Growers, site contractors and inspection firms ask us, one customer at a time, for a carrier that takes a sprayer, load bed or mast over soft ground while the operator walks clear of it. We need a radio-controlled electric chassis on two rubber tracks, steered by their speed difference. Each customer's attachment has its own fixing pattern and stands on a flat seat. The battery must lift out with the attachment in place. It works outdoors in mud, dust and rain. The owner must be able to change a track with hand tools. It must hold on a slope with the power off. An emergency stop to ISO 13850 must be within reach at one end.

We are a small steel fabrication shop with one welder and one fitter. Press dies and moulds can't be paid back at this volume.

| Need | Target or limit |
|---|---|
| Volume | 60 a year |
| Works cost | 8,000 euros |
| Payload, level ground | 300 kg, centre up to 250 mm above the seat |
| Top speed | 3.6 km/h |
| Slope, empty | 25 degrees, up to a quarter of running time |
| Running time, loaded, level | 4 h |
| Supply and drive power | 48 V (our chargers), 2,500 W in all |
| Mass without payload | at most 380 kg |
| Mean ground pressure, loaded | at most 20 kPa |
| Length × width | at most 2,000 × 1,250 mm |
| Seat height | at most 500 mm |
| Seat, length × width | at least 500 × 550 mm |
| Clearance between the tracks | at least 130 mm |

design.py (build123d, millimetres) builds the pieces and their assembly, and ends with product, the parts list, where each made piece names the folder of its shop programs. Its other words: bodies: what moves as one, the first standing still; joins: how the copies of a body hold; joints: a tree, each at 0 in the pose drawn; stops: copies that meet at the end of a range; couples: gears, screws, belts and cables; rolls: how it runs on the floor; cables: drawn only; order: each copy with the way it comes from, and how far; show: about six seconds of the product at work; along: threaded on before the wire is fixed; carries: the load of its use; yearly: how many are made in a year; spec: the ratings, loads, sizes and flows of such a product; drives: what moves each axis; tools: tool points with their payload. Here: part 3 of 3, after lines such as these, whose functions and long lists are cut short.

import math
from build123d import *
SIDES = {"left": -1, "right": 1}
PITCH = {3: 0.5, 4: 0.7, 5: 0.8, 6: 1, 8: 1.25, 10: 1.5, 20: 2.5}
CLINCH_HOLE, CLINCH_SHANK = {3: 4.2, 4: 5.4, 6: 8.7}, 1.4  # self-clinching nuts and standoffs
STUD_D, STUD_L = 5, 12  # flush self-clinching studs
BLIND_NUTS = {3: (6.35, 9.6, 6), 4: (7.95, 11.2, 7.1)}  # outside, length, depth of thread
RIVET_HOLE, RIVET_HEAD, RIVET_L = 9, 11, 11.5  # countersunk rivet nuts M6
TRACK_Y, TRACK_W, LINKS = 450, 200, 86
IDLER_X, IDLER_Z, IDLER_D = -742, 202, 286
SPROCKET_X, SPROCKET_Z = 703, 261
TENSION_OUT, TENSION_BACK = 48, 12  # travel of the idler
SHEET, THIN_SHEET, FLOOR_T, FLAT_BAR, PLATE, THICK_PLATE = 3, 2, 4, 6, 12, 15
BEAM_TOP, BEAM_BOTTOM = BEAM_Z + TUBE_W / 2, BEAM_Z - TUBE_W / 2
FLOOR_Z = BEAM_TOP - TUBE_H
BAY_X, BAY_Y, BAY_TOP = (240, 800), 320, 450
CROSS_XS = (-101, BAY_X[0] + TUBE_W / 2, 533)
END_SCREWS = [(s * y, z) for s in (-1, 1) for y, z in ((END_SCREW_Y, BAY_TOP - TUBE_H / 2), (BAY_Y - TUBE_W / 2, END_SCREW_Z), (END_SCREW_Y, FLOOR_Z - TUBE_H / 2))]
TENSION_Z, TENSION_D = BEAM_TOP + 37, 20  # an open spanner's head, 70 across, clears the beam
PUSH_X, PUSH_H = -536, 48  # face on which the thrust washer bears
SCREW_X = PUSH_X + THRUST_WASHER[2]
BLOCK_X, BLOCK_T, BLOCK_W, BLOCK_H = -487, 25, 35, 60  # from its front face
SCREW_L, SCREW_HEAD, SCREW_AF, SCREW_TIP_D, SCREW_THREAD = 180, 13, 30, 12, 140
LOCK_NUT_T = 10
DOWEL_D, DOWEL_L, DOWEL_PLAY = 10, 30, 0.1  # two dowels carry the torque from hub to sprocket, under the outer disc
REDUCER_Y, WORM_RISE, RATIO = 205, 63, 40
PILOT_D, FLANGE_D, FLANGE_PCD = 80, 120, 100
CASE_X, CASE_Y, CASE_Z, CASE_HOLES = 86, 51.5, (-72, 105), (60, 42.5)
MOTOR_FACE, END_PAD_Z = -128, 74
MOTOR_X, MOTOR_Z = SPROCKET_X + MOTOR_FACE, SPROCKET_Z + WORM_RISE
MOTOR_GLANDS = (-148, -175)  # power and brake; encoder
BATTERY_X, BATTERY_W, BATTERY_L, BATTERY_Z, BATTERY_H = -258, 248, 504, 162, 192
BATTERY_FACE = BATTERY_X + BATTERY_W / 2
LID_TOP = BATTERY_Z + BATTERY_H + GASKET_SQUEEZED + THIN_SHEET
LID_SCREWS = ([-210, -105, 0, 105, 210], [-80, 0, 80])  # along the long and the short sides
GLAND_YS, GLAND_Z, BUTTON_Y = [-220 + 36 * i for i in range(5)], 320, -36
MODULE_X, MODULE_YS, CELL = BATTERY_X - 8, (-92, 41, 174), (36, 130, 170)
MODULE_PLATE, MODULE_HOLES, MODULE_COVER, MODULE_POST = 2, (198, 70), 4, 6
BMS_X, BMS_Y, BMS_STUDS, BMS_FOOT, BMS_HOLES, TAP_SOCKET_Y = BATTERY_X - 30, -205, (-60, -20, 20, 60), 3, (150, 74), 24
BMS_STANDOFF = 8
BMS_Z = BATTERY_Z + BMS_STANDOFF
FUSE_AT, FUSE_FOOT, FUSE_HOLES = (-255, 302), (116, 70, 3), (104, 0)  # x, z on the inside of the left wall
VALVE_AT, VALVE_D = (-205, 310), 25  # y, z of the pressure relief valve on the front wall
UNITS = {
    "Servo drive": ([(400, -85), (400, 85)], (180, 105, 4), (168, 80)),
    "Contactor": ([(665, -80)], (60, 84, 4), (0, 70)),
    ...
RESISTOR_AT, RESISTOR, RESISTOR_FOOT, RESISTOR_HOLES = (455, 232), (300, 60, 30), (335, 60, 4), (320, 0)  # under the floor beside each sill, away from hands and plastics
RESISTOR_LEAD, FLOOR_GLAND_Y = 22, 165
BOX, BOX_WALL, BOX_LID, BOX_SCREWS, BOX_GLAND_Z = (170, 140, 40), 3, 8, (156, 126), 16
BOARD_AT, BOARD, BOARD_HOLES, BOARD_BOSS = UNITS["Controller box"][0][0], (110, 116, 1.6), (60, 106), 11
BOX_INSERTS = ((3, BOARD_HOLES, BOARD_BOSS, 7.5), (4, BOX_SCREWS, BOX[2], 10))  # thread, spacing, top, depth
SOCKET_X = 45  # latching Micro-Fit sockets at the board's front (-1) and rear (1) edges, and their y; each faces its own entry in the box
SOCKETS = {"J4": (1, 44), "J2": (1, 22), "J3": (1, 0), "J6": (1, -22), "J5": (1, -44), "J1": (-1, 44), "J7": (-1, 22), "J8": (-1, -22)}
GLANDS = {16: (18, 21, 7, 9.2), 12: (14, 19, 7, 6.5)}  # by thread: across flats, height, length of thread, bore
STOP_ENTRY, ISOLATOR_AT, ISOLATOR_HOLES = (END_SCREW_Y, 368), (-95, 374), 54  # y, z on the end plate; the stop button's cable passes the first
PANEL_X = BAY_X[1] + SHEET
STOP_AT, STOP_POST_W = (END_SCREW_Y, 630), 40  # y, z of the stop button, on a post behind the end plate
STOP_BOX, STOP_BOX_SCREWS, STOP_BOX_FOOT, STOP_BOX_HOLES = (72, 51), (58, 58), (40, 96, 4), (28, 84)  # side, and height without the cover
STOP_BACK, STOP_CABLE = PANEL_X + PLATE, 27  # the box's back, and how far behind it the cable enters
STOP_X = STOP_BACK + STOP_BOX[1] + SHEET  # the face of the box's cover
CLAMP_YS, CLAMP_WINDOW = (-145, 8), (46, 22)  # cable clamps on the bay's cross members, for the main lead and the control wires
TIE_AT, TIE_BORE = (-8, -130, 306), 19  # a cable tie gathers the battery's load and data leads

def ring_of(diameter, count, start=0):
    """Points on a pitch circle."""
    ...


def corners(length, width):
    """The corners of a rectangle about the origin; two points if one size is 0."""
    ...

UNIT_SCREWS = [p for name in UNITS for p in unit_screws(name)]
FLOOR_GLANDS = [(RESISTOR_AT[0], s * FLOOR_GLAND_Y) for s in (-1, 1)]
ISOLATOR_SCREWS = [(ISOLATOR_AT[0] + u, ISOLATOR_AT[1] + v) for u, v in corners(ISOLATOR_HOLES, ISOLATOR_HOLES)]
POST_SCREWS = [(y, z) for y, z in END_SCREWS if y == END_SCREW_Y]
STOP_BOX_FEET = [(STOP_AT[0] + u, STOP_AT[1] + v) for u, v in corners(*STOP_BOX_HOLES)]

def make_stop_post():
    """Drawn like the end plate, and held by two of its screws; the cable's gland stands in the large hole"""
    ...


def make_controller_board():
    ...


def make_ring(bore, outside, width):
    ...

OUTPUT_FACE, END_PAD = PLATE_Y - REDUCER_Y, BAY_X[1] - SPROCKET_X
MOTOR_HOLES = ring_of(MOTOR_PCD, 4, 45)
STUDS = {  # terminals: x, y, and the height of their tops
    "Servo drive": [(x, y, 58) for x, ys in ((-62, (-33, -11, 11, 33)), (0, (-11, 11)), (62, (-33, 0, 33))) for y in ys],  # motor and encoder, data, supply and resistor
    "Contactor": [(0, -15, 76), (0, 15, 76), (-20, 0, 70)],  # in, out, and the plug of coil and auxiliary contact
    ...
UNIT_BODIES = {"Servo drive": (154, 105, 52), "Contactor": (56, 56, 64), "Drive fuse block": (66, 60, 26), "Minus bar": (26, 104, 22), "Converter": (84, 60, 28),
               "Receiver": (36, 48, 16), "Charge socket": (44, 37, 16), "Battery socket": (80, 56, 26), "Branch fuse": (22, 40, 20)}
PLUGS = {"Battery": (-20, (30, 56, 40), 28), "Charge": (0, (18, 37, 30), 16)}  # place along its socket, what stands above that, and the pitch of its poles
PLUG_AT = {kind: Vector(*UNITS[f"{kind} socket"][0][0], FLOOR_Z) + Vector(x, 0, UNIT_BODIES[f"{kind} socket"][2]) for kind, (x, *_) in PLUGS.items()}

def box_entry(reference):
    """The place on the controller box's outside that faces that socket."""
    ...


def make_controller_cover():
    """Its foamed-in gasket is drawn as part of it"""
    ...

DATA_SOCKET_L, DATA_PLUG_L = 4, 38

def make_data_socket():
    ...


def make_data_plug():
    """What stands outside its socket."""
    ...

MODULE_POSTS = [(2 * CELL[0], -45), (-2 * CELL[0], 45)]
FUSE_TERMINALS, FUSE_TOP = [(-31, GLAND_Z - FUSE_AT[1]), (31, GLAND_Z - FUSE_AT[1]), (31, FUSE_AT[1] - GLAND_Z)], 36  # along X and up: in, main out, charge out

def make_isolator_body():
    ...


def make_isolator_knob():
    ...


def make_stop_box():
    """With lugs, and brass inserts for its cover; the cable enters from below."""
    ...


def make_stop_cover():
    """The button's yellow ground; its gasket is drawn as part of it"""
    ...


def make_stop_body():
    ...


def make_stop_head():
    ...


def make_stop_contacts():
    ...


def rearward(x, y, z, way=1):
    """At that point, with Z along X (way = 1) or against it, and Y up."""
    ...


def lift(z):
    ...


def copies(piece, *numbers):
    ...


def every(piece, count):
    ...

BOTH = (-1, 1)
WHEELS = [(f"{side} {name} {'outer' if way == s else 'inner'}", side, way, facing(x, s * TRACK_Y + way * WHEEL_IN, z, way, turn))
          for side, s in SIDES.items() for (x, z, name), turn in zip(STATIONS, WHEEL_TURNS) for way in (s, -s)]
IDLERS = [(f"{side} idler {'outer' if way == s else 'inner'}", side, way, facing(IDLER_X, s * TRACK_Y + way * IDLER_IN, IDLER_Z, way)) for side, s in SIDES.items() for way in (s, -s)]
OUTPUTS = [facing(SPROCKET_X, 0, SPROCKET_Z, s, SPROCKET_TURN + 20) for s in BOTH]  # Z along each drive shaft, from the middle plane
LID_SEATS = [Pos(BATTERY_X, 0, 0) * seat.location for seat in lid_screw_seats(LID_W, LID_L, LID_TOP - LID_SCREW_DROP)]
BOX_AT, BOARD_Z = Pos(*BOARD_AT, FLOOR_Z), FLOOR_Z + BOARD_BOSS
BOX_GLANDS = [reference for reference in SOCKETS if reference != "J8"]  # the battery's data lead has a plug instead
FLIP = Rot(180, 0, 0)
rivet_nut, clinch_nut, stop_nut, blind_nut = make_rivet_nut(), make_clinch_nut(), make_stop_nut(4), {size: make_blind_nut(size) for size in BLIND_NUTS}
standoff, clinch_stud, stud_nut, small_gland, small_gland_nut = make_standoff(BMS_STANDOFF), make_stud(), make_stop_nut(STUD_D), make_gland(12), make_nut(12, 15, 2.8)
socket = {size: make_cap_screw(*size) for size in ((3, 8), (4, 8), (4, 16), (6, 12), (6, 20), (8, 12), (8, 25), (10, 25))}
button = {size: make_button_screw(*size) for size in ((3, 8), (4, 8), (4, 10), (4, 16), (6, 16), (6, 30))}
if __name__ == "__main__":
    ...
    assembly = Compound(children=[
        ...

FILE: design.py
        *[BOX_AT * box_entry(reference) * lift(-BOX_WALL) * FLIP * small_gland_nut for reference in BOX_GLANDS],  # Small gland nut
        *[Pos(x, y, FLOOR_Z - FLOOR_T) * FLIP * small_gland_nut for x, y in FLOOR_GLANDS],  # Small gland nut
        BOX_AT * box_entry("J8") * make_data_socket(),  # Data socket-1
        BOX_AT * box_entry("J8") * lift(-BOX_WALL) * FLIP * small_gland_nut,  # Small gland nut-10
        BOX_AT * box_entry("J8") * lift(DATA_SOCKET_L) * make_data_plug(),  # Data plug-1
        Pos(*BOARD_AT, BOARD_Z) * make_controller_board(),  # Controller board-1
        *[BOX_AT * Pos(x, y, BOARD_BOSS + BOARD[2]) * socket[3, 8] for x, y in corners(*BOARD_HOLES)],  # Board screw
        BOX_AT * lift(BOX[2]) * make_controller_cover(),  # Controller cover-1
        *[BOX_AT * Pos(x, y, BOX[2] + BOX_LID) * button[4, 16] for x, y in corners(*BOX_SCREWS)],  # Cover screw
        rearward(PANEL_X, *ISOLATOR_AT) * make_isolator_body(),  # Isolator body-1
        rearward(PANEL_X, *ISOLATOR_AT) * make_isolator_knob(),  # Isolator knob-1
        *[rearward(PANEL_X + 6, y, z) * socket[4, 16] for y, z in ISOLATOR_SCREWS],  # Isolator screw
        *[rearward(BAY_X[1], y, z, -1) * stop_nut for y, z in ISOLATOR_SCREWS],  # Isolator nut
        rearward(PANEL_X, 0, 0) * make_stop_post(),  # Stop post-1
        *[rearward(STOP_BACK, y, z) * button[6, 30] for y, z in POST_SCREWS],  # Post screw
        rearward(STOP_BACK, *STOP_AT) * make_stop_box(),  # Stop box-1
        *[rearward(STOP_BACK + STOP_BOX_FOOT[2], y, z) * socket[4, 8] for y, z in STOP_BOX_FEET],  # Stop box screw
        rearward(STOP_X - SHEET, *STOP_AT) * make_stop_cover(),  # Stop cover-1
        *[rearward(STOP_X, STOP_AT[0] + u, STOP_AT[1] + v) * button[4, 10] for u, v in corners(*STOP_BOX_SCREWS)],  # Stop cover screw
        rearward(PANEL_X, *STOP_ENTRY) * small_gland,  # Small gland-10
        Pos(STOP_BACK + STOP_CABLE, STOP_AT[0], STOP_AT[1] - STOP_BOX[0] / 2) * FLIP * small_gland,  # Small gland-11
        rearward(BAY_X[1], *STOP_ENTRY, -1) * small_gland_nut,  # Small gland nut-11
        Pos(STOP_BACK + STOP_CABLE, STOP_AT[0], STOP_AT[1] - STOP_BOX[0] / 2 + BOX_WALL) * small_gland_nut,  # Small gland nut-12
        rearward(STOP_X, *STOP_AT) * make_stop_body(),  # Stop button body-1
        rearward(STOP_X, *STOP_AT) * make_stop_head(),  # Stop button head-1
        rearward(STOP_X - SHEET, *STOP_AT, -1) * make_ring(22, 29, 6),  # Stop button nut-1
        rearward(STOP_X, *STOP_AT) * make_stop_contacts(),  # Stop button contacts-1
    ])


# ======== The product
def made(material, finish="black powder coat", **more):
    return {"material": material, "finish": finish, **more}


def bought(name, material=None, finish=None, grams=None, **more):
    return {key: value for key, value in {"bought": name, "material": material, "finish": finish, "grams": grams, **more}.items() if value is not None}


def thread(size, start, end, male=False, pitch=None):
    return {"male": male, "d": size, "pitch": pitch or PITCH[size], "from": list(start), "to": list(end)}


def reducer_threads(way):
    return ([thread(8, (x, y, way * OUTPUT_FACE), (x, y, way * (OUTPUT_FACE - 15))) for x, y in ring_of(FLANGE_PCD, 4)]
            + [thread(8, (END_PAD, END_PAD_Z, s * CASE_HOLES[1]), (END_PAD - 16, END_PAD_Z, s * CASE_HOLES[1])) for s in BOTH]
            + [thread(6, (MOTOR_FACE, WORM_RISE + y, z), (MOTOR_FACE + 13, WORM_RISE + y, z)) for y, z in MOTOR_HOLES])


S235, S355, C45, IRON = "mild steel S235", "structural steel S355", "steel C45", "cast iron"
REDUCER = "worm gearbox, centre distance 63, 40:1, hollow output 25, side flange, oil filled"
MOTOR = "brushless servo motor 48 V 1250 W, 90 frame, 4 N m, 3000 rpm, with 24 V spring brake of 5 N m and 2500-line encoder"
STOP_BUTTON = "emergency stop button for a 22 mm hole, flat 40 mm mushroom, latching, 2 NC 10 A"
STOP_HOUSING = "polycarbonate push-button enclosure 72 x 72 x 54, IP66, base with lugs and brass inserts, yellow cover with gasket and one 22 mm hole"
ISOLATOR = "rotary battery isolator switch 48 V 275 A"
CONNECTOR = "two-pole battery connector 175 A, keyed and latching, plug and socket"
CHARGE_CONNECTOR = "two-pole battery connector 50 A, keyed, plug and blind parking socket"
DATA_CONNECTOR = "M12 sensor connector, 4 pins, keyed, IP67, plug and panel socket with pigtail"
SMALL_GLAND, VALVE = "nickel-plated cable gland M12 with locknut, IP68", "battery breather and pressure relief vent M25 with locknut, IP67, opens at 0.1 bar"
GLAND, POWER_BUTTON = "nickel-plated cable gland M16 with locknut, IP68", "stainless push button 22 mm, latching, IP67"
BEARINGS = {"Wheel": ("double-row ball bearing 3203-2RS, 17 x 40 x 17.5", 96), "Idler": ("double-row ball bearing 3205-2RS, 25 x 52 x 20.6", 180), "Shaft": ("ball bearing 6206-2RS, 30 x 62 x 16", 200)}

MADE = {
    **{name: made(S235) for name in (
        "Carrier post", "Beam cap", "Rail cap", "Long stringer", "Short stringer", "Gusset", "Sill", "End tube", "Bay post", "End post", "Rim side", "Rim front",
        "Drive plate", "Floor", "End plate", "Stop post", "Push plate", "Battery foot")},
    **{name: made(S235, "blackened steel") for name in ("Side disc", "Inner disc", "End washer")},
    "Idler washer": made(S355, "blackened steel"),
    **{name: made(S355) for name in ("Track beam", "Axle rail", "Rail post", "Hanger strap", "Axle bush", "Guide channel", "Cross member", "Front cross member", "Battery tray", "Fork arm")},
    **{name: made("steel DC01") for name in ("Battery case", "Battery lid")},
    **{name: made(IRON) for name in ("Road wheel", "Bearing housing")},
    **{name: made(C45, "blackened steel") for name in ("Wheel axle", "Idler axle", "Idler spacer", "Fork spacer", "Sprocket")},
    "Thrust block": made(S235, threads=[thread(TENSION_D, (0, 0, 0), (0, 0, BLOCK_T))]),
    "Tension screw": made(C45, "zinc steel", threads=[thread(TENSION_D, (0, 0, 0), (0, 0, SCREW_THREAD), male=True)]),
    "Idler disc": made(IRON, "#4c4b46 paint"),
    "Lid gasket": made("foam", "black foam"),
    "Hub cap": made("aluminium 6061-T6"),
    **{name: made("alloy steel 42CrMo4", "blackened steel") for name in ("Drive shaft", "Sprocket hub")},
    "Controller board": made("FR4", "green plastic"),
}
BOUGHT = {
    "Track": bought("rubber track belt 200 x 44.5 x 86, steel cores and cords", "rubber NR", "#424244 rubber", 29000),
    **{f"{name} bearing {ring} ring": bought(kind, "bearing steel 100Cr6", "bright steel", round(grams * share)) for name, (kind, grams) in BEARINGS.items() for ring, share in (("inner", 0.3), ("outer", 0.7))},
    **{name: bought(f"{kind} circlip DIN {size}", "spring steel", "blackened spring steel", grams, flexible=True) for name, kind, size, grams in (
        ("Wheel circlip", "bore", "472 40 x 1.75, groove 42.5 x 1.85", 4.7), ("Idler circlip", "bore", "472 52 x 2, groove 55 x 2.15", 8.8),
        ("Housing circlip", "bore", "472 62 x 2, groove 65 x 2.15", 12), ("Screw circlip", "shaft", "471 12 x 1, groove 11.5 x 1.1", 0.5))},
    **{name: bought(f"parallel key DIN6885 A {size}, steel C45", C45, "bright steel") for name, size in (("Reducer key", "8 x 7 x 80"), ("Hub key", "8 x 7 x 45"), ("Motor key", "6 x 6 x 28"))},
    **{name: bought(size) for name, size in {
        "Post screw": "ISO7380 M6x30", "Stop box screw": "ISO4762 M4x8", "Stop cover screw": "ISO7380 M4x10",
        "End plate screw": "ISO7380 M6x16", "Cap screw": "ISO7380 M4x10", "Stop screw": "ISO4762 M8x12", "Lock nut": "ISO4035 M20", "Idler bolt": "ISO4017 M10x25",
        "Housing screw": "ISO4762 M10x25", "Reducer screw": "ISO4762 M8x25", "Motor screw": "ISO4762 M6x20", "Lid screw": "ISO7380 M3x8", "Foot screw": "ISO4762 M6x12",
        "Handle screw": "ISO7380 M4x8", "Unit screw": "ISO4762 M4x8", "Board screw": "ISO4762 M3x8", "Cover screw": "ISO7380 M4x16", "Isolator screw": "ISO4762 M4x16",
        "Management unit screw": "ISO4762 M3x8", "Isolator nut": "ISO10511 M4", "Tray nut": "CLINCH M6", "Wheel bolt": "ISO4017 M8x16", "Resistor screw": "ISO4762 M4x8",
        "Battery stud": f"STUD M{STUD_D}x{STUD_L}", "Stud nut": f"ISO10511 M{STUD_D}"}.items()},
    **{name: bought(size, finish="blackened steel") for name, size in {"Sprocket bolt": "ISO4017 M8x35", "Shaft bolt": "ISO4017 M10x25", "Reducer end bolt": "ISO4017 M8x16"}.items()},
    "Wheel washer": bought("hardened heavy washer DIN 6340, 8.4 x 23 x 4", "steel", "zinc steel", 11),
    "Thrust washer": bought("hardened heavy washer DIN 6340, 13 x 35 x 5", "steel", "blackened steel", 32),
    "Sprocket dowel": bought(f"hardened dowel pin {DOWEL_D} m6 x {DOWEL_L}, steel, ISO 8734", "bearing steel 100Cr6", "bright steel", 18),
    "Battery standoff": bought(f"STANDOFF M3x{BMS_STANDOFF}"),  # its screw's threadlocker seals it
    **{name: bought(f"self-clinching blind nut M{size}, closed end, steel", "steel", "zinc steel", threads=[thread(size, (0, 0, -CLINCH_SHANK), (0, 0, BLIND_NUTS[size][2] - CLINCH_SHANK))])
       for name, size in (("Lid nut", 3), ("Handle nut", 4))},
    "Rivet nut": bought("blind rivet nut M6, countersunk head, sheet 1.5-3.5, steel", "steel", "zinc steel", 3.4, threads=[thread(6, (0, 0, -4.5), (0, 0, -RIVET_L))]),
    "Left reducer case": bought(REDUCER, "aluminium A380", "#2a74c8 paint", 3900, threads=reducer_threads(1)),
    "Right reducer case": bought(REDUCER, "aluminium A380", "#2a74c8 paint", 3900, threads=reducer_threads(-1)),
    "Worm wheel": bought(REDUCER, "phosphor bronze", "bronze", 2000),
    "Worm": bought(REDUCER, "case-hardening steel 16MnCr5", "bright steel", 700),
    "Reducer output bearing": bought(REDUCER, "bearing steel 100Cr6", "bright steel", 190),
    "Reducer worm bearing": bought(REDUCER, "bearing steel 100Cr6", "bright steel", 115),
    "Motor housing": bought(MOTOR, "aluminium 6063-T6", "black paint", 1000),
    "Motor stator": bought(MOTOR, "electrical steel M270-35A", "copper", 1700),
    "Motor rotor": bought(MOTOR, C45, "bright steel", 1200),
    "Motor bearing": bought(MOTOR, "bearing steel 100Cr6", "bright steel", 105),
    "Motor brake": bought(MOTOR, "steel", "zinc steel", 550),
    "Motor encoder": bought(MOTOR, "pa6", "grey plastic", 60),
    "Cell module": bought("LiFePO4 cell module 5S, 16 V 80 Ah, 240 A peak, with end plates, insulating wrap and link cover", "aluminium", "#3d78c0 plastic", 8600),
    "Battery management unit": bought("battery management board 15S 48 V 150 A, with protection, thermistor, terminated RS-485 and a 30 A charge port", "aluminium", "red paint", 500),
    "Fuse holder": bought("fuse block with cover, main fuse 150 A and branch fuse 30 A, 80 V, breaking 6 kA", "pa6", "black plastic", 190),
    "Relief valve": bought(VALVE, "aluminium", "black anodised aluminium", 25, threads=[thread(VALVE_D, (0, 0, 0), (0, 0, -9), male=True, pitch=1.5)]),
    "Relief valve nut": bought(VALVE, "brass", "nickel-plated", 9, threads=[thread(VALVE_D, (0, 0, 0), (0, 0, 4), pitch=1.5)]),
    "Small gland": bought(SMALL_GLAND, "brass", "nickel-plated", 15, threads=[thread(12, (0, 0, 0), (0, 0, -GLANDS[12][2]), male=True, pitch=1.5)]),

    "Small gland nut": bought(SMALL_GLAND, "brass", "nickel-plated", 1.5, threads=[thread(12, (0, 0, 0), (0, 0, 2.8), pitch=1.5)]),
    "Data socket": bought(DATA_CONNECTOR, "brass", "nickel-plated", 12, threads=[thread(12, (0, 0, 0), (0, 0, -GLANDS[12][2]), male=True, pitch=1.5)]),
    "Data plug": bought(DATA_CONNECTOR, "pa6", "black plastic", 14),
    "Controller box": bought("polycarbonate enclosure 170 x 140 x 48, IP66, base with lugs and brass inserts", "PC", "#2c2d30 plastic", 180,
                             threads=[thread(size, (x, y, z), (x, y, z - depth)) for size, holes, z, depth in BOX_INSERTS for x, y in corners(*holes)]),
    "Controller cover": bought("polycarbonate enclosure 170 x 140 x 48, IP66, clear cover with gasket", "PC", "clear", 100),
    "Cable gland": bought(GLAND, "brass", "nickel-plated", 26, threads=[thread(16, (0, 0, 0), (0, 0, -7), male=True, pitch=1.5)]),
    "Gland nut": bought(GLAND, "brass", "nickel-plated", 2, threads=[thread(16, (0, 0, 0), (0, 0, 2.8), pitch=1.5)]),
    "Power button": bought(POWER_BUTTON, "stainless steel 304", "stainless steel", 30, threads=[thread(22, (0, 0, 0), (0, 0, -18), male=True, pitch=1)]),
    "Power button nut": bought(POWER_BUTTON, "brass", "nickel-plated", 4, threads=[thread(22, (0, 0, 0), (0, 0, 3), pitch=1)]),
    "Cable clamp": bought("self-adhesive nylon cable clamp, 46 x 22", "pa6", "black plastic", 5),
    "Cable tie": bought("nylon cable tie 4.8 x 120", "pa6", "white plastic", 1),
    "Handle": bought("folding chest handle 82 mm", "steel", "#4a4a4e paint", 75),
    "Servo drive": bought("servo drive 48 V, 35 A rated, 80 A peak, RS-485, with soft start, safe torque off and brake chopper", "aluminium", "#b4b6b8 paint", 900),
    "Contactor": bought("sealed DC contactor 200 A, 24 V coil, with auxiliary contact", "pa6", "black plastic", 430),
    "Braking resistor": bought("aluminium-clad braking resistor 4 ohm 500 W, IP65, with thermal switch", "aluminium", "black anodised aluminium", 950),
    "Drive fuse block": bought("two-way MIDI fuse block with cover and two fuses 70 A 58 V", "pa6", "black plastic", 120),
    "Minus bar": bought("covered busbar, four M6 studs, 150 A", "pa6", "black plastic", 140),
    "Converter": bought("DC-DC converter 48 V to 24 V 120 W", "aluminium", "#77797c paint", 280),
    "Receiver": bought("radio control receiver 2.4 GHz, PPM output, 5 V, internal aerial, IP67", "ABS", "black plastic", 25),
    "Charge socket": bought(CHARGE_CONNECTOR, "PC", "#55575a plastic", 25),
    "Charge plug": bought(CHARGE_CONNECTOR, "PC", "#55575a plastic", 40),
    "Battery socket": bought(CONNECTOR, "pa6", "black plastic", 170),
    "Battery plug": bought(CONNECTOR, "pa6", "black plastic", 150),
    "Branch fuse": bought("blade fuse holder with cover and fuse 5 A 58 V", "pa6", "black plastic", 30),
    "Isolator body": bought(ISOLATOR, "pa6", "black plastic", 170),
    "Isolator knob": bought(ISOLATOR, "pa6", "#e0523a plastic", 20),
    "Stop box": bought(STOP_HOUSING, "PC", "grey plastic", 95, threads=[thread(4, (x, y, STOP_BOX[1]), (x, y, STOP_BOX[1] - 10)) for x, y in corners(*STOP_BOX_SCREWS)]),
    "Stop cover": bought(STOP_HOUSING, "PC", "#e8c41e plastic", 20),
    "Stop button body": bought(STOP_BUTTON, "pa6", "red plastic", 14, threads=[thread(22, (0, 0, -13), (0, 0, -0.5), male=True, pitch=1.5)]),
    "Stop button head": bought(STOP_BUTTON, "pa6", "red plastic", 14),
    "Stop button nut": bought(STOP_BUTTON, "pa6", "grey plastic", 4, threads=[thread(22, (0, 0, 0), (0, 0, 6), pitch=1.5)]),
    "Stop button contacts": bought(STOP_BUTTON, "pa6", "grey plastic", 28),
}

bodies, joints, joins, couples, stops, drives, order = {"frame": []}, [], [], [], [], [], []
ABOVE, BELOW, FRONT, REAR = (0, 0, 1), (0, 0, -1), (-1, 0, 0), (1, 0, 0)


def put(names, way=None, travel=60, **more):
    return {"put": [names] if isinstance(names, str) else names, **({"from": way, "travel": travel} if way else {}), **more}


def weld(names, *others):
    """MIG fillets."""
    joins.extend([name, other, "weld"] for name in ([names] if isinstance(names, str) else names) for other in others)


def hinge(name, on, at, axis, **more):
    joints.append({"name": name, "type": "hinge", "on": on, "moves": name, "at": list(at), "axis": axis, **more})


def rings(kind, *numbers):
    return copies(f"{kind} bearing inner ring", *numbers) + copies(f"{kind} bearing outer ring", *numbers)


# Every screw and bolt is set with medium-strength threadlocker; that is not listed under joins
# The two track frames are welded in a jig, then joined by the cross members.
for n, (side, s) in enumerate(SIDES.items(), 1):
    beam_n, rail_n, post_n, carrier_n, block_n = (f"{piece}-{n}" for piece in ("Track beam", "Axle rail", "Rail post", "Carrier post", "Thrust block"))
    straps = [copies("Hanger strap", *range(12 * n - 11 + 6 * k, 12 * n - 5 + 6 * k)) for k in (0, 1)]
    bushes, guides = copies("Axle bush", *range(9 * n - 8, 9 * n + 1)), copies("Guide channel", 2 * n - 1, 2 * n)
    beam_caps, rail_caps = copies("Beam cap", 2 * n - 1, 2 * n), copies("Rail cap", 2 * n - 1, 2 * n)
    weld([post_n, *straps[0], *straps[1]], beam_n, rail_n)
    weld([carrier_n, block_n, *guides, *beam_caps], beam_n)
    weld(bushes[:-1] + rail_caps, rail_n)
    weld([bushes[-1], f"Rail cap-{n + 4}"], carrier_n)
    order.append({"group": f"{side} track frame", "steps": [
        put(rail_n), put(bushes[:-1], (0, 1, 0), 120), put(rail_caps[0], FRONT), put(rail_caps[1], REAR), put(post_n, ABOVE), put(beam_n, ABOVE),
        put(straps[0], (0, -1, 0)), put(straps[1], (0, 1, 0)), put(beam_caps[0], FRONT), put(beam_caps[1], REAR), put(guides[0], (0, -1, 0)), put(guides[1], (0, 1, 0)),
        put([carrier_n, block_n], ABOVE), put(bushes[-1], (0, 1, 0), 120), put(f"Rail cap-{n + 4}", ABOVE)]})
    weld(every("Cross member", 3), beam_n)
    weld("Front cross member-1", f"Guide channel-{n + 1}")
    weld(f"Gusset-{n}", beam_n, "Cross member-3")
    weld(f"Long stringer-{n}", "Cross member-1", "Cross member-2")
    weld([f"Short stringer-{n}", f"Sill-{n}"], "Cross member-2", "Cross member-3")
    weld([f"Beam cap-{n + 4}", "End tube-1", f"End post-{n}", f"Drive plate-{n}", "Floor-1"], f"Sill-{n}")
    weld(f"Bay post-{2 * n - 1}", "Cross member-2", f"Rim side-{n}")
    weld(f"Bay post-{2 * n}", "Cross member-3", f"Rim side-{n}", f"Drive plate-{n}")
    weld(f"End post-{n}", f"Rim side-{n}", f"Drive plate-{n}")
    weld(["Rim front-1", "End tube-2"], f"Rim side-{n}")
weld("Floor-1", *every("Cross member", 3), "End tube-1")
weld("Battery tray-1", "Front cross member-1", "Cross member-1")
order += [
    {"group": "tray", "steps": [put("Battery tray-1"), put(every("Tray nut", 4), BELOW, 20)]},
    put("@left track frame"), put([*every("Cross member", 3), "Front cross member-1"], (0, 1, 0)), put("@right track frame", (0, 1, 0)),
    put([*every("Gusset", 2), *every("Long stringer", 2), *every("Short stringer", 2)], ABOVE), put(["Floor-1", "@tray"], BELOW), put(every("Sill", 2), BELOW),
    put(copies("Beam cap", 5, 6), FRONT), put("End tube-1", REAR), put([*every("Bay post", 4), *every("End post", 2)], ABOVE), put(every("Drive plate", 2), ABOVE, 250),
    put(every("Rim side", 2), ABOVE), put(["Rim front-1", "End tube-2"], ABOVE), put(every("Rivet nut", len(END_SCREWS)), REAR, 20),
    put(copies("Small gland", 8, 9), ABOVE, 20), put(copies("Small gland nut", 8, 9), BELOW, 20)]

# Forks, tension screws and drive lines
NUT_BACK = 360 * (BLOCK_X - LOCK_NUT_T - SCREW_X) / PITCH[TENSION_D]  # from the block to the thrust washer; it is run back before the screw is turned
for n, (side, s) in enumerate(SIDES.items(), 1):
    out, inward, pair = (0, s, 0), (0, -s, 0), (2 * n - 1, 2 * n)
    arms, stop_screws, screw_n = copies("Fork arm", *pair), copies("Stop screw", *pair), f"Tension screw-{n}"
    bodies[f"{side} fork"] = [*arms, *stop_screws, *[f"{piece}-{n}" for piece in ("Push plate", "Thrust washer", "Fork spacer", "Idler axle")],
                              *[c for piece in ("Idler spacer", "Idler bearing inner ring", "Idler washer", "Idler bolt") for c in copies(piece, *pair)]]
    bodies[f"{side} tension screw"] = [screw_n, f"Screw circlip-{n}"]
    weld(arms, f"Push plate-{n}")
    joints.append({"name": f"{side} tension", "type": "slide", "on": "frame", "moves": f"{side} fork", "at": [IDLER_X, s * TRACK_Y, IDLER_Z], "axis": FRONT, "range": [-TENSION_BACK, TENSION_OUT]})
    hinge(f"{side} tension screw", f"{side} fork", (PUSH_X, s * TRACK_Y, TENSION_Z), FRONT, range=[360 * mm / PITCH[TENSION_D] for mm in (-TENSION_BACK, TENSION_OUT)],
          holds_by=[f"Lock nut-{n}", f"Thrust block-{n}"], after={f"{side} lock nut": NUT_BACK})
    bodies[f"{side} lock nut"] = [f"Lock nut-{n}"]
    joints.append({"name": f"{side} lock nut", "type": "screw", "on": f"{side} tension screw", "moves": f"{side} lock nut", "at": [BLOCK_X, s * TRACK_Y, TENSION_Z], "axis": FRONT,
                   "pitch": PITCH[TENSION_D], "range": [0, NUT_BACK]})
    couples.append({"follows": f"{side} tension", "drive": f"{side} tension screw", "ratio": PITCH[TENSION_D] / 360, "between": [f"Thrust block-{n}", screw_n]})
    stops += [{"joint": f"{side} tension", "at": -TENSION_BACK, "between": [arms[0], f"Guide channel-{pair[0]}"]},
              {"joint": f"{side} tension", "at": TENSION_OUT, "between": [stop_screws[0], f"Guide channel-{pair[0]}"]},
              {"joint": f"{side} lock nut", "at": NUT_BACK, "between": [f"Lock nut-{n}", f"Thrust washer-{n}"]}]
    order += [{"group": f"{side} fork", "steps": [put(arms[0]), put(f"Push plate-{n}", (0, 1, 0)), put(arms[1], (0, 1, 0))]},
              put(screw_n, REAR, 110), put(f"Lock nut-{n}", FRONT, 80), put(f"Thrust washer-{n}", FRONT, 40), put(f"@{side} fork", FRONT, 350),
              put(stop_screws[0], (0, -1, 0), 20), put(stop_screws[1], (0, 1, 0), 20), put(f"Screw circlip-{n}", FRONT, 10),
              put(f"Fork spacer-{n}", FRONT), put(f"Idler axle-{n}", out, 130)]

    case_n, sprocket_n, shaft_n = f"{side.title()} reducer case-1", f"Sprocket-{n}", f"Drive shaft-{n}"
    four = range(4 * n - 3, 4 * n + 1)
    reducer_parts = [case_n, f"Worm-{n}", f"Worm wheel-{n}", *copies("Reducer output bearing", *pair), *copies("Reducer worm bearing", *pair)]
    motor_parts = [*[f"Motor {part}-{n}" for part in ("housing", "stator", "rotor", "brake", "encoder")], *copies("Motor bearing", *pair)]
    sprocket_bolts = copies("Sprocket bolt", *range(6 * n - 5, 6 * n + 1))
    bodies[f"{side} drive"] = [sprocket_n, shaft_n, *sprocket_bolts, *copies("Sprocket dowel", *pair),
                               *[f"{piece}-{n}" for piece in ("Side disc", "Inner disc", "Shaft bearing inner ring", "Sprocket hub", "Hub key", "Reducer key", "Worm wheel", "End washer", "Shaft bolt")]]
    bodies[f"{side} rotor"] = [f"Motor rotor-{n}", f"Motor key-{n}", f"Worm-{n}"]
    hinge(f"{side} drive", "frame", (SPROCKET_X, s * TRACK_Y, SPROCKET_Z), (0, 1, 0))
    hinge(f"{side} rotor", "frame", (MOTOR_X, s * REDUCER_Y, MOTOR_Z), REAR)
    couples.append({"follows": f"{side} rotor", "drive": f"{side} drive", "ratio": RATIO, "between": [f"Worm-{n}", f"Worm wheel-{n}"], "unit": True})
    # From rest the worm passes only 0.44, and the drive's 80 A (10.5 N m) give 185. Rated torque is for a quarter of the time: the drive's heat model keeps the reducer to that.
    drives.append({"joint": f"{side} drive", "by": [f"Motor stator-{n}", f"Motor rotor-{n}"], "rated": 120, "peak": 270, "speed": 450, "brake": True})
    joins += [[f"Shaft bearing inner ring-{n}", shaft_n, "press"], *[[name, f"Sprocket hub-{n}", "press"] for name in copies("Sprocket dowel", *pair)]]
    key_way = tuple((OUTPUTS[n - 1] * Pos(1, 0, 0)).position - OUTPUTS[n - 1].position)
    order += [
        {"group": f"{side} motor", "steps": [put(motor_parts), put(f"Motor key-{n}", inward, 15)]},
        {"group": f"{side} geared motor", "steps": [put(reducer_parts), put(f"@{side} motor", FRONT), put(copies("Motor screw", *four), FRONT, 200)]},
        put(f"@{side} geared motor", path=[[0, -26 * s, 0], [450, 0, 0]]), put(copies("Reducer screw", *four), out, 30),
        {"group": f"{side} shaft", "steps": [put(shaft_n), put(rings("Shaft", n), out, 80), put([f"Reducer key-{n}", f"Hub key-{n}"], key_way, 15)]},
        put(f"Bearing housing-{n}", out, 200), put(f"@{side} shaft", out, 350), put(copies("Housing screw", *four), out, 200), put(f"Housing circlip-{n}", out, 80),
        {"group": f"{side} hub", "steps": [put(f"Sprocket hub-{n}"), put(copies("Sprocket dowel", *pair), out, 40)]},
        put(f"@{side} hub", out, 80), put(f"End washer-{n}", out), put(f"Shaft bolt-{n}", out),
        put(f"Inner disc-{n}", out), put(sprocket_n, out), put(f"Side disc-{n}", out), put(sprocket_bolts, out)]

for kind, piece, places in (("Idler", "Idler disc", IDLERS), ("Wheel", "Road wheel", WHEELS)):
    for k, (name, side, way, at) in enumerate(places, 1):
        n, out, wheel_k = list(SIDES).index(side) + 1, (0, way, 0), f"{piece}-{k}"
        bodies[name] = [wheel_k, f"{kind} bearing outer ring-{k}", f"{kind} circlip-{k}"]
        hinge(name, f"{side} fork" if kind == "Idler" else "frame", at.position, (0, 1, 0))
        couples.append({"follows": name, "drive": f"{side} drive", "between": [wheel_k, f"Sprocket-{n}"], "belt": f"Track-{n}"})
        joins.append([f"{kind} bearing outer ring-{k}", wheel_k, "press"])
        order.append({"group": name, "steps": [put(wheel_k), put(rings(kind, k), out, 40), put(f"{kind} circlip-{k}", out, 20)]})
for k, (name, *_) in enumerate(WHEELS, 1):
    bodies[name] += [f"Hub cap-{k}", *copies("Cap screw", 3 * k - 2, 3 * k - 1, 3 * k)]


def wheel_row(side, way):
    """The steps that fit one row of wheels."""
    out = (0, way, 0)
    wheels = [k for k, place in enumerate(WHEELS, 1) if place[1:3] == (side, way)]
    return [put([f"@{WHEELS[k - 1][0]}" for k in wheels], out, 30), put(copies("Wheel washer", *wheels), out, 20), put(copies("Wheel bolt", *wheels), out, 25),
            put(copies("Hub cap", *wheels), out, 15), put(copies("Cap screw", *[3 * k - j for k in wheels for j in (2, 1, 0)]), out, 15)]


# With the fork drawn back and its two discs off (one bolt each), the track has 265 of slack; lifting its horns over sprocket and wheels takes 100.
for n, (side, s) in enumerate(SIDES.items(), 1):
    order += [put(copies("Wheel axle", *range(9 * n - 8, 9 * n + 1)), (0, s, 0), 120), *wheel_row(side, -s), *wheel_row(side, s), put(f"Track-{n}", in_place="wound")]
    for k in (2 * n, 2 * n - 1):
        name, _, way, _ = IDLERS[k - 1]
        order += [put(piece, (0, way, 0), 70) for piece in (f"Idler spacer-{k}", f"@{name}", f"Idler washer-{k}", f"Idler bolt-{k}")]

# Electrics, end plate and battery
weld(every("Battery foot", 2), "Battery case-1")
joins += [["Lid gasket-1", "Battery lid-1", "glue"], *[[f"Cable clamp-{k + 1}", f"Cross member-{k // 2 + 2}", "glue"] for k in range(4)]]
bodies["isolator"], bodies["stop button"] = ["Isolator knob-1"], ["Stop button head-1"]
hinge("isolator", "frame", (PANEL_X, *ISOLATOR_AT), REAR, range=[0, 90], holds_by=["Isolator knob-1", "Isolator body-1"])
joints.append({"name": "stop button", "type": "slide", "on": "frame", "moves": "stop button", "at": [STOP_X, *STOP_AT], "axis": FRONT, "range": [0, 5],
               "holds_by": ["Stop button head-1", "Stop button body-1"]})
joins += [[name, sheet, "press"] for sheet, names in {
    "Battery case-1": every("Lid nut", len(LID_SEATS)) + every("Handle nut", 8) + every("Battery standoff", 4) + every("Battery stud", 14),
    "Battery tray-1": every("Tray nut", 4)}.items() for name in names]
joins += [[f"Rivet nut-{k + 1}", ("End tube-2", f"End post-{k // 3 + 1}", "End tube-1")[k % 3], "crimp"] for k in range(len(END_SCREWS))]
lid_nuts, lid_screws = (iter(every(name, len(LID_SEATS))) for name in ("Lid nut", "Lid screw"))
WALLS = ((0, REAR), (0, FRONT), (1, (0, 1, 0)), (1, (0, -1, 0)))
order += [
    {"group": "controller", "steps": [
        put("Controller box-1"), put(every("Small gland", 5), REAR, 20), put([*copies("Small gland", 6, 7), "Data socket-1"], FRONT, 20),
        put(every("Small gland nut", 5), FRONT, 20), put(copies("Small gland nut", 6, 7, 10), REAR, 20),
        put("Controller board-1", ABOVE), put(every("Board screw", 4), ABOVE, 40), put("Controller cover-1", ABOVE), put(every("Cover screw", 4), ABOVE, 20)]},
    put(every("Braking resistor", 2), BELOW, 40), put(every("Resistor screw", 4), BELOW, 20),
    put([c for name in UNIT_BODIES for c in every(name, len(UNITS[name][0]))] + ["@controller"], ABOVE, 30), put(every("Unit screw", len(UNIT_SCREWS)), ABOVE, 20),
    put(copies("Cable clamp", 1, 2), path=[[0, 0, 20], [-80, 0, 0], [0, 0, 250]]), put(copies("Cable clamp", 3, 4), path=[[0, 0, 15], [0, 30, 0], [0, 0, 250]]),
    {"group": "end plate", "steps": [
        put("End plate-1"), put(["Isolator body-1", "Isolator knob-1"], REAR), put(every("Isolator screw", 4), REAR, 20), put(every("Isolator nut", 4), FRONT, 20),
        put("Small gland-10", REAR, 20), put("Small gland nut-11", FRONT, 20)]},
    put("@end plate", REAR), put([*every("End plate screw", len(END_SCREWS) - len(POST_SCREWS)), *every("Reducer end bolt", 4)], REAR, 25),
    {"group": "stop cover", "steps": [
        put("Stop cover-1"), put(["Stop button body-1", "Stop button head-1"], REAR, 30),
        put("Stop button nut-1", FRONT, 20), put("Stop button contacts-1", FRONT, 20)]},
    {"group": "stop post", "steps": [
        put("Stop post-1"), put("Stop box-1", REAR), put(every("Stop box screw", 4), REAR, 20), put("Small gland-11", BELOW, 20), put("Small gland nut-12", ABOVE, 20),
        put("@stop cover", REAR), put(every("Stop cover screw", 4), REAR, 20)]},
    put("@stop post", REAR), put(every("Post screw", len(POST_SCREWS)), REAR, 40),
    {"group": "lid", "steps": [put("Battery lid-1"), put("Lid gasket-1", BELOW, 30)]},
    {"group": "battery", "steps": [
        put("Battery case-1"), put("Battery foot-1", (0, -1, 0)), put("Battery foot-2", (0, 1, 0)), put([*every("Battery standoff", 4), *every("Battery stud", 12)], BELOW, 15),
        put(copies("Battery stud", 13, 14), (0, -1, 0), 15), put(every("Handle nut", 4), FRONT, 20), put(copies("Handle nut", 5, 6, 7, 8), REAR, 20),
        *[put([next(lid_nuts) for _ in LID_SCREWS[k]], tuple(-v for v in way), 20) for k, way in WALLS], put("Battery management unit-1", path=[[0, 0, 10], [10, 10, 0], [0, 0, 200]]),
        put(every("Management unit screw", 4), ABOVE, 200), put("Fuse holder-1", path=[[0, 20, 0], [0, 0, 120]]), put(copies("Stud nut", 13, 14), (0, 1, 0), 20),
        put([*every("Cable gland", 5), "Power button-1", *every("Handle", 2)], REAR, 40), put(["Relief valve-1", *copies("Handle", 3, 4)], FRONT, 20),
        put([*every("Gland nut", 5), "Power button nut-1"], FRONT, 35), put("Relief valve nut-1", REAR, 20), put(every("Handle screw", 4), REAR, 15), put(copies("Handle screw", 5, 6, 7, 8), FRONT, 15),
        put(copies("Cell module", 2, 3), path=[[0, 0, 15], [8, 0, 0], [0, 0, 200]]), put("Cell module-1", path=[[0, 0, 40], [8, -30, 0], [0, 0, 200]]),
        put(every("Stud nut", 12), ABOVE, 20), put("@lid", ABOVE, 30),
        *[put([next(lid_screws) for _ in LID_SCREWS[k]], way, 15) for k, way in WALLS]]},
    put("@battery", ABOVE, 250), put(every("Foot screw", 4), ABOVE, 20), put(["Battery plug-1", "Charge plug-1"], ABOVE, 30), put("Data plug-1", FRONT, 15),
    put("Cable tie-1", in_place="tied")]


INSULATION = {"orange": "#f0702c", "red": "#c82828", "yellow": "#e8c41e", "green": "#1ea05a", "blue": "#2858c8", "white": "#e6e6e6", "grey": "#8a8c8e", "black": "#1e1e20"}


def lead(diameter, colour, *points):
    """A cable along the points, its corners as round as the legs allow. It ends in a crimped lug or a keyed plug, which isn't drawn"""
    points = [Vector(p) for p in points]
    legs = [b - a for a, b in zip(points, points[1:])]
    room = [leg.length * (0.98 if k in (0, len(legs) - 1) else 0.49) for k, leg in enumerate(legs)]
    through = [(points[0], legs[0])]
    for k, (a, b) in enumerate(zip(legs, legs[1:])):
        tangent = min(room[k], room[k + 1], 90)
        through += [(points[k + 1] - a.normalized() * tangent, a), (points[k + 1] + b.normalized() * tangent, b)]
    through.append((points[-1], legs[-1]))
    return {"d": diameter, "finish": f"{INSULATION[colour]} plastic", "through": [["frame", [round(v, 2) for v in p], [round(v, 4) for v in way.normalized()]] for p, way in through]}


def stud(name, number, height, copy=0):
    """The way down onto a terminal from that height."""
    (x, y), (u, v, top) = UNITS[name][0][copy], STUDS[name][number]
    return [(x + u, y + v, height), (x + u, y + v, FLOOR_Z + top)]


def from_stud(*terminal):
    return stud(*terminal)[::-1]


def socket_of(reference, run):
    """The way into one of the controller's sockets, from that far outside the box and through its gland."""
    end, y = SOCKETS[reference]
    return [(BOARD_AT[0] + end * x, BOARD_AT[1] + y, FLOOR_Z + BOX_GLAND_Z) for x in (BOX[0] / 2 + run, BOX[0] / 2, SOCKET_X)]


def into_plug(kind, pole, run):
    _, size, pitch = PLUGS[kind]
    return [tuple(PLUG_AT[kind] + Vector(0, (pole - 0.5) * pitch, size[2] + z)) for z in (run, 0)]


def on_fuse(number, diameter):
    """A lug that lies on one of the battery's fuse terminals."""
    x, up = FUSE_TERMINALS[number]
    return (FUSE_AT[0] + x, THIN_SHEET - BATTERY_L / 2 + FUSE_TOP + diameter / 2, FUSE_AT[1] + up)


def through_clamp(member, clamp, y, z):
    """The way rearward through a cable clamp, that far from the middle of its window."""
    return [(CROSS_XS[member] + x, CLAMP_YS[clamp] + y, BEAM_TOP + 2 + CLAMP_WINDOW[1] / 2 + z) for x in (-22, 22)]


def through_gland(number, inside, outside):
    """The way through one of the battery's glands, straight from the end of its thread."""
    return [(BATTERY_FACE + x, GLAND_YS[number], GLAND_Z) for x in (-inside, inside - 2 * GLANDS[16][2], outside)]


def through_tie(y, z):
    return [(TIE_AT[0] + x, TIE_AT[1] + y, TIE_AT[2] + z) for x in (-16, 16)]


def post(module, pole, run):
    """The way from a cell module's post, lying on the module's top."""
    x, y = MODULE_X + MODULE_POSTS[pole][0], MODULE_YS[module] + MODULE_POSTS[pole][1]
    return [(x + u, y + v, BATTERY_Z + THIN_SHEET + CELL[2] + MODULE_POST + HEAVY / 2) for u, v in ((0, 0), run)]


def bms(number, height, y=0):
    return [(BMS_X + BMS_STUDS[number], BMS_Y + y, z) for z in (BMS_Z + 25, height)]


def motor_gland(s, number, u, v, out):
    return [(MOTOR_X + MOTOR_GLANDS[number] + u, s * (REDUCER_Y - 59 - y), MOTOR_Z + v) for y in (0, out)]


# Rails and wiring
#   48 V, 60 A, 140 A at both drives' peak: cells, 150 A fuse in the pack, 175 A plug, isolator, 200 A contactor; back by the minus bar and the 150 A management unit; 25 mm2.
#   48 V, 30 A (70 A peak) to each servo drive: from the contactor through its own 70 A fuse; 10 mm2.
#   48 V, 25 A: charge plug, with a 30 A fuse in the pack and the management unit's charge port; 10 mm2.
#   24 V, 5 A: converter (fed behind the isolator through the 5 A branch fuse) to the controller's J1; it supplies the contactor coil (J3, 0.1 A) and the brakes (J4, J5, 0.6 A each).
#   5 V, 0.1 A: the controller's regulator, for its chips and the receiver (J7).
# Each motor hangs on its servo drive by three 6 mm2 phases (30 A, 70 A peak) and an encoder cable. RS-485 runs from J6 to both drives, and from J8 to the battery; the right drive and the battery terminate it.
# The stop button (J2) has two channels, each with a hardware timer of 1.2 s, during which the controller slows the tracks at 0.1 g. One then drops the controller's latching relay, which feeds contactor and brakes and stays off until the isolator is turned off and on again;
# the other opens the drives' safe-torque-off input, in J6's cable. The controller watches both, and the contactor's auxiliary contact (J3).
# Control leads are sheathed cables of two to five cores of 0.75 mm2 or less, each drawn as one
HEAVY, FEED, CHARGE = 9, 6, 8  # thin-wall cable of 25 and 10 mm2, and sheathed cable of 10 mm2
ISOLATOR_STUD_X, TAP_XS = PANEL_X - 40, [BMS_X + x for x in (-6, 0, 6)]
TAP_Z = LID_TOP - 7
cables = [
    *[lead(HEAVY, "orange", post(k, 1, (1, 0))[0], post(k + 1, 0, (1, 0))[0]) for k in (0, 1)],
    lead(HEAVY, "orange", *post(0, 0, (-22, -45)), on_fuse(0, HEAVY)),
    lead(HEAVY, "orange", on_fuse(1, HEAVY), *through_gland(2, 21, 50), *through_tie(-4.6, -1), *into_plug("Battery", 0, 48)),
    lead(HEAVY, "orange", *from_stud("Battery socket", 0, 256), *through_clamp(1, 0, 0, 0), *through_clamp(2, 0, 0, 0), (600, -135, 245), (620, -118, 320), (670, -108, 374),
         (ISOLATOR_STUD_X, ISOLATOR_AT[0] - 13, ISOLATOR_AT[1])),
    lead(HEAVY, "black", *post(2, 1, (-16, -60)), (-354, -100, 345), *bms(0, 345)[::-1]),
    lead(HEAVY, "black", *bms(2, 235), (-169, -200, 235), (-169, GLAND_YS[3], 235), *through_gland(3, 35, 55), *through_tie(4.6, -1), *into_plug("Battery", 1, 44)),
    lead(HEAVY, "black", *from_stud("Battery socket", 1, 262), *stud("Minus bar", 1, 262)),
    lead(CHARGE, "orange", on_fuse(2, CHARGE), (-200, -209, 288), *through_gland(0, 32, 50), (-55, -200, 290), *into_plug("Charge", 0, 40)),
    lead(CHARGE, "black", *bms(1, 262), (-166, GLAND_YS[1], 262), *through_gland(1, 32, 48), (-60, -166, 298), *into_plug("Charge", 1, 45)),
    lead(5, "black", *bms(3, 215, 3), (-156, -195, 215), (-156, -76, 215), (-160, -76, 280), *through_gland(4, 26, 50), (-55, -122, 322), *through_tie(0, 5.5), (30, -128, 350), (55, -85, 335), (20, -45, 290),
         (-62, BOARD_AT[1] + SOCKETS["J8"][1], 250), socket_of("J8", 67)[0], socket_of("J8", DATA_SOCKET_L + DATA_PLUG_L)[0]),
    lead(3, "black", socket_of("J8", -GLANDS[12][2])[0], socket_of("J8", 0)[2]),
    lead(4, "red", *bms(3, 210, -3), (-165, -208, 205), (-165, BUTTON_Y, 205), (-160, BUTTON_Y, GLAND_Z - 8)),
    *[lead(4, "white", (x, BMS_Y + TAP_SOCKET_Y, BMS_Z + 25), (x, BMS_Y + TAP_SOCKET_Y, TAP_Z), (x, BMS_Y + TAP_SOCKET_Y + 35, TAP_Z), (x, y - 40, TAP_Z),
           (x, y, BATTERY_Z + THIN_SHEET + CELL[2] + MODULE_COVER + 2))
      for x, y in zip(TAP_XS, MODULE_YS)],  # cell taps and thermistor
    lead(HEAVY, "orange", (ISOLATOR_STUD_X, ISOLATOR_AT[0] + 13, ISOLATOR_AT[1]), (700, ISOLATOR_AT[0] + 13, ISOLATOR_AT[1]), *stud("Contactor", 0, 335)),
    lead(HEAVY, "red", *from_stud("Contactor", 1, 300), *stud("Drive fuse block", 0, 300)),
    *[lead(FEED, "red", *from_stud("Drive fuse block", 1 + n, 290), *stud("Servo drive", 6, 290 - 15 * n, n)) for n in (0, 1)],
    lead(FEED, "black", *from_stud("Minus bar", 2, 266), (420, -107, 266), *stud("Servo drive", 7, 270)),
    lead(FEED, "black", *from_stud("Minus bar", 3, 266), (250, -40, 266), (280, 107, 266), (420, 107, 266), *stud("Servo drive", 7, 270, 1)),
    lead(3, "red", stud("Contactor", 0, 0)[1], (685, -95, 285), (715, -70, 272), *stud("Branch fuse", 0, 250)),
    lead(3, "red", *from_stud("Branch fuse", 1, 247), *through_clamp(2, 1, 15, 7)[::-1], *through_clamp(1, 1, 15, 7)[::-1], (215, 60, 250), *stud("Converter", 1, 250)),
    lead(3, "black", stud("Minus bar", 3, 0)[1], (200, -55, 250), (200, 130, 262), *stud("Converter", 2, 258)),
    lead(5, "grey", *from_stud("Converter", 0, 248), (0, 100, 245), (-40, BOARD_AT[1] + SOCKETS["J1"][1], 240), *socket_of("J1", 45)),
    lead(5, "red", (STOP_BACK + STOP_CABLE, STOP_AT[0], STOP_AT[1] - 19), (STOP_BACK + STOP_CABLE, *STOP_ENTRY), (BAY_X[1] + 1, *STOP_ENTRY), (770, *STOP_ENTRY),
         (700, 85, STOP_ENTRY[1]), (600, 10, 260), *through_clamp(2, 1, 6, -3)[::-1], *through_clamp(1, 1, 6, -3)[::-1],
         *socket_of("J2", 36)),
    lead(5, "blue", *from_stud("Contactor", 2, 280), (600, -20, 262), *through_clamp(2, 1, -3, -3)[::-1], *through_clamp(1, 1, -3, -3)[::-1], *socket_of("J3", 36)),
    lead(6, "grey", *from_stud("Servo drive", 4, 282, 0), (345, -30, 276), *through_clamp(1, 1, -11, 0)[::-1], *socket_of("J6", 36)),
    lead(6, "blue", *from_stud("Servo drive", 5, 270, 0), *stud("Servo drive", 4, 270, 1)),
    lead(4, "grey", *from_stud("Receiver", 0, 235), (-60, 70, 240), (-60, BOARD_AT[1] + SOCKETS["J7"][1], 230), *socket_of("J7", 65)),
]
for n, s in enumerate(BOTH):
    phases = zip(("yellow", "green", "blue"), ring_of(10, 3, -30)[::-1])
    cables += [lead(5, colour, *motor_gland(s, 0, u, v, 25), (380 + 4 * k, s * (95 - 12 * k), 302), *stud("Servo drive", (1 + k, 2 - k)[n], 282, n)) for k, (colour, (u, v)) in enumerate(phases)]
    cables.append(lead(4, "red", *motor_gland(s, 0, 0, -8, 20), (430, s * 40, 296), (340, 8 + s * 22, 296), *through_clamp(1, 1, 19 * s, 2 * -s)[::-1], *socket_of(("J5", "J4")[n], 36)))
    cables.append(lead(5, "black", *motor_gland(s, 1, 0, 0, 22), (360, s * 112, 300), *stud("Servo drive", (0, 3)[n], 280, n)))
    x, y, z = *FLOOR_GLANDS[n], FLOOR_Z - FLOOR_T - RESISTOR_LEAD
    cables.append(lead(6, "white", (x, s * (RESISTOR_AT[1] - RESISTOR[1] / 2 - 5), z), (x, y, z), (x, y, FLOOR_Z + 14), (x, y, 268), *[(436, -110, 284)] * (s < 0), *stud("Servo drive", 8, 270, n)))

product = {
    "name": "Electric rubber-tracked robot chassis",
    "yearly": 60,
    "pieces": {**{name: {"folder": name.lower().replace(" ", "_"), **piece} for name, piece in MADE.items()}, **BOUGHT},
    "bodies": bodies, "joins": joins, "joints": joints, "couples": couples, "stops": stops, "drives": drives, "cables": cables, "order": order,
    "rolls": {"along": [1, 0, 0], "wheels": [["left wheel 1 outer", "Road wheel-1"], ["right wheel 1 outer", "Road wheel-19"]], "driven_by": "left wheel 1 outer"},
    # The payload is rated on level ground with its centre up to 250 above the rim. It then tips at 0.5 g, so the drives' ramps are set to 0.1 g.
    "tools": [{"on": "Rim front-1", "at": [sum(BAY_X) / 2, 0, BAY_TOP], "payload_kg": 300}],
    "carries": [{"on": ["Rim front-1", "Rim side-1", "Rim side-2", "End tube-2"], "newtons": 3000}],
    "show": [{"move": {"left drive": -360, "right drive": -360}, "seconds": 3}, {"move": {"left drive": 0, "right drive": 0}, "seconds": 3}],
    "spec": {"size": [1835, 1100, 678], "grams": 300000, "volts": 48, "watts": 2500,
             "loads": [{"joint": drive["joint"], "newton_metres": drive["peak"]} for drive in drives]},
}
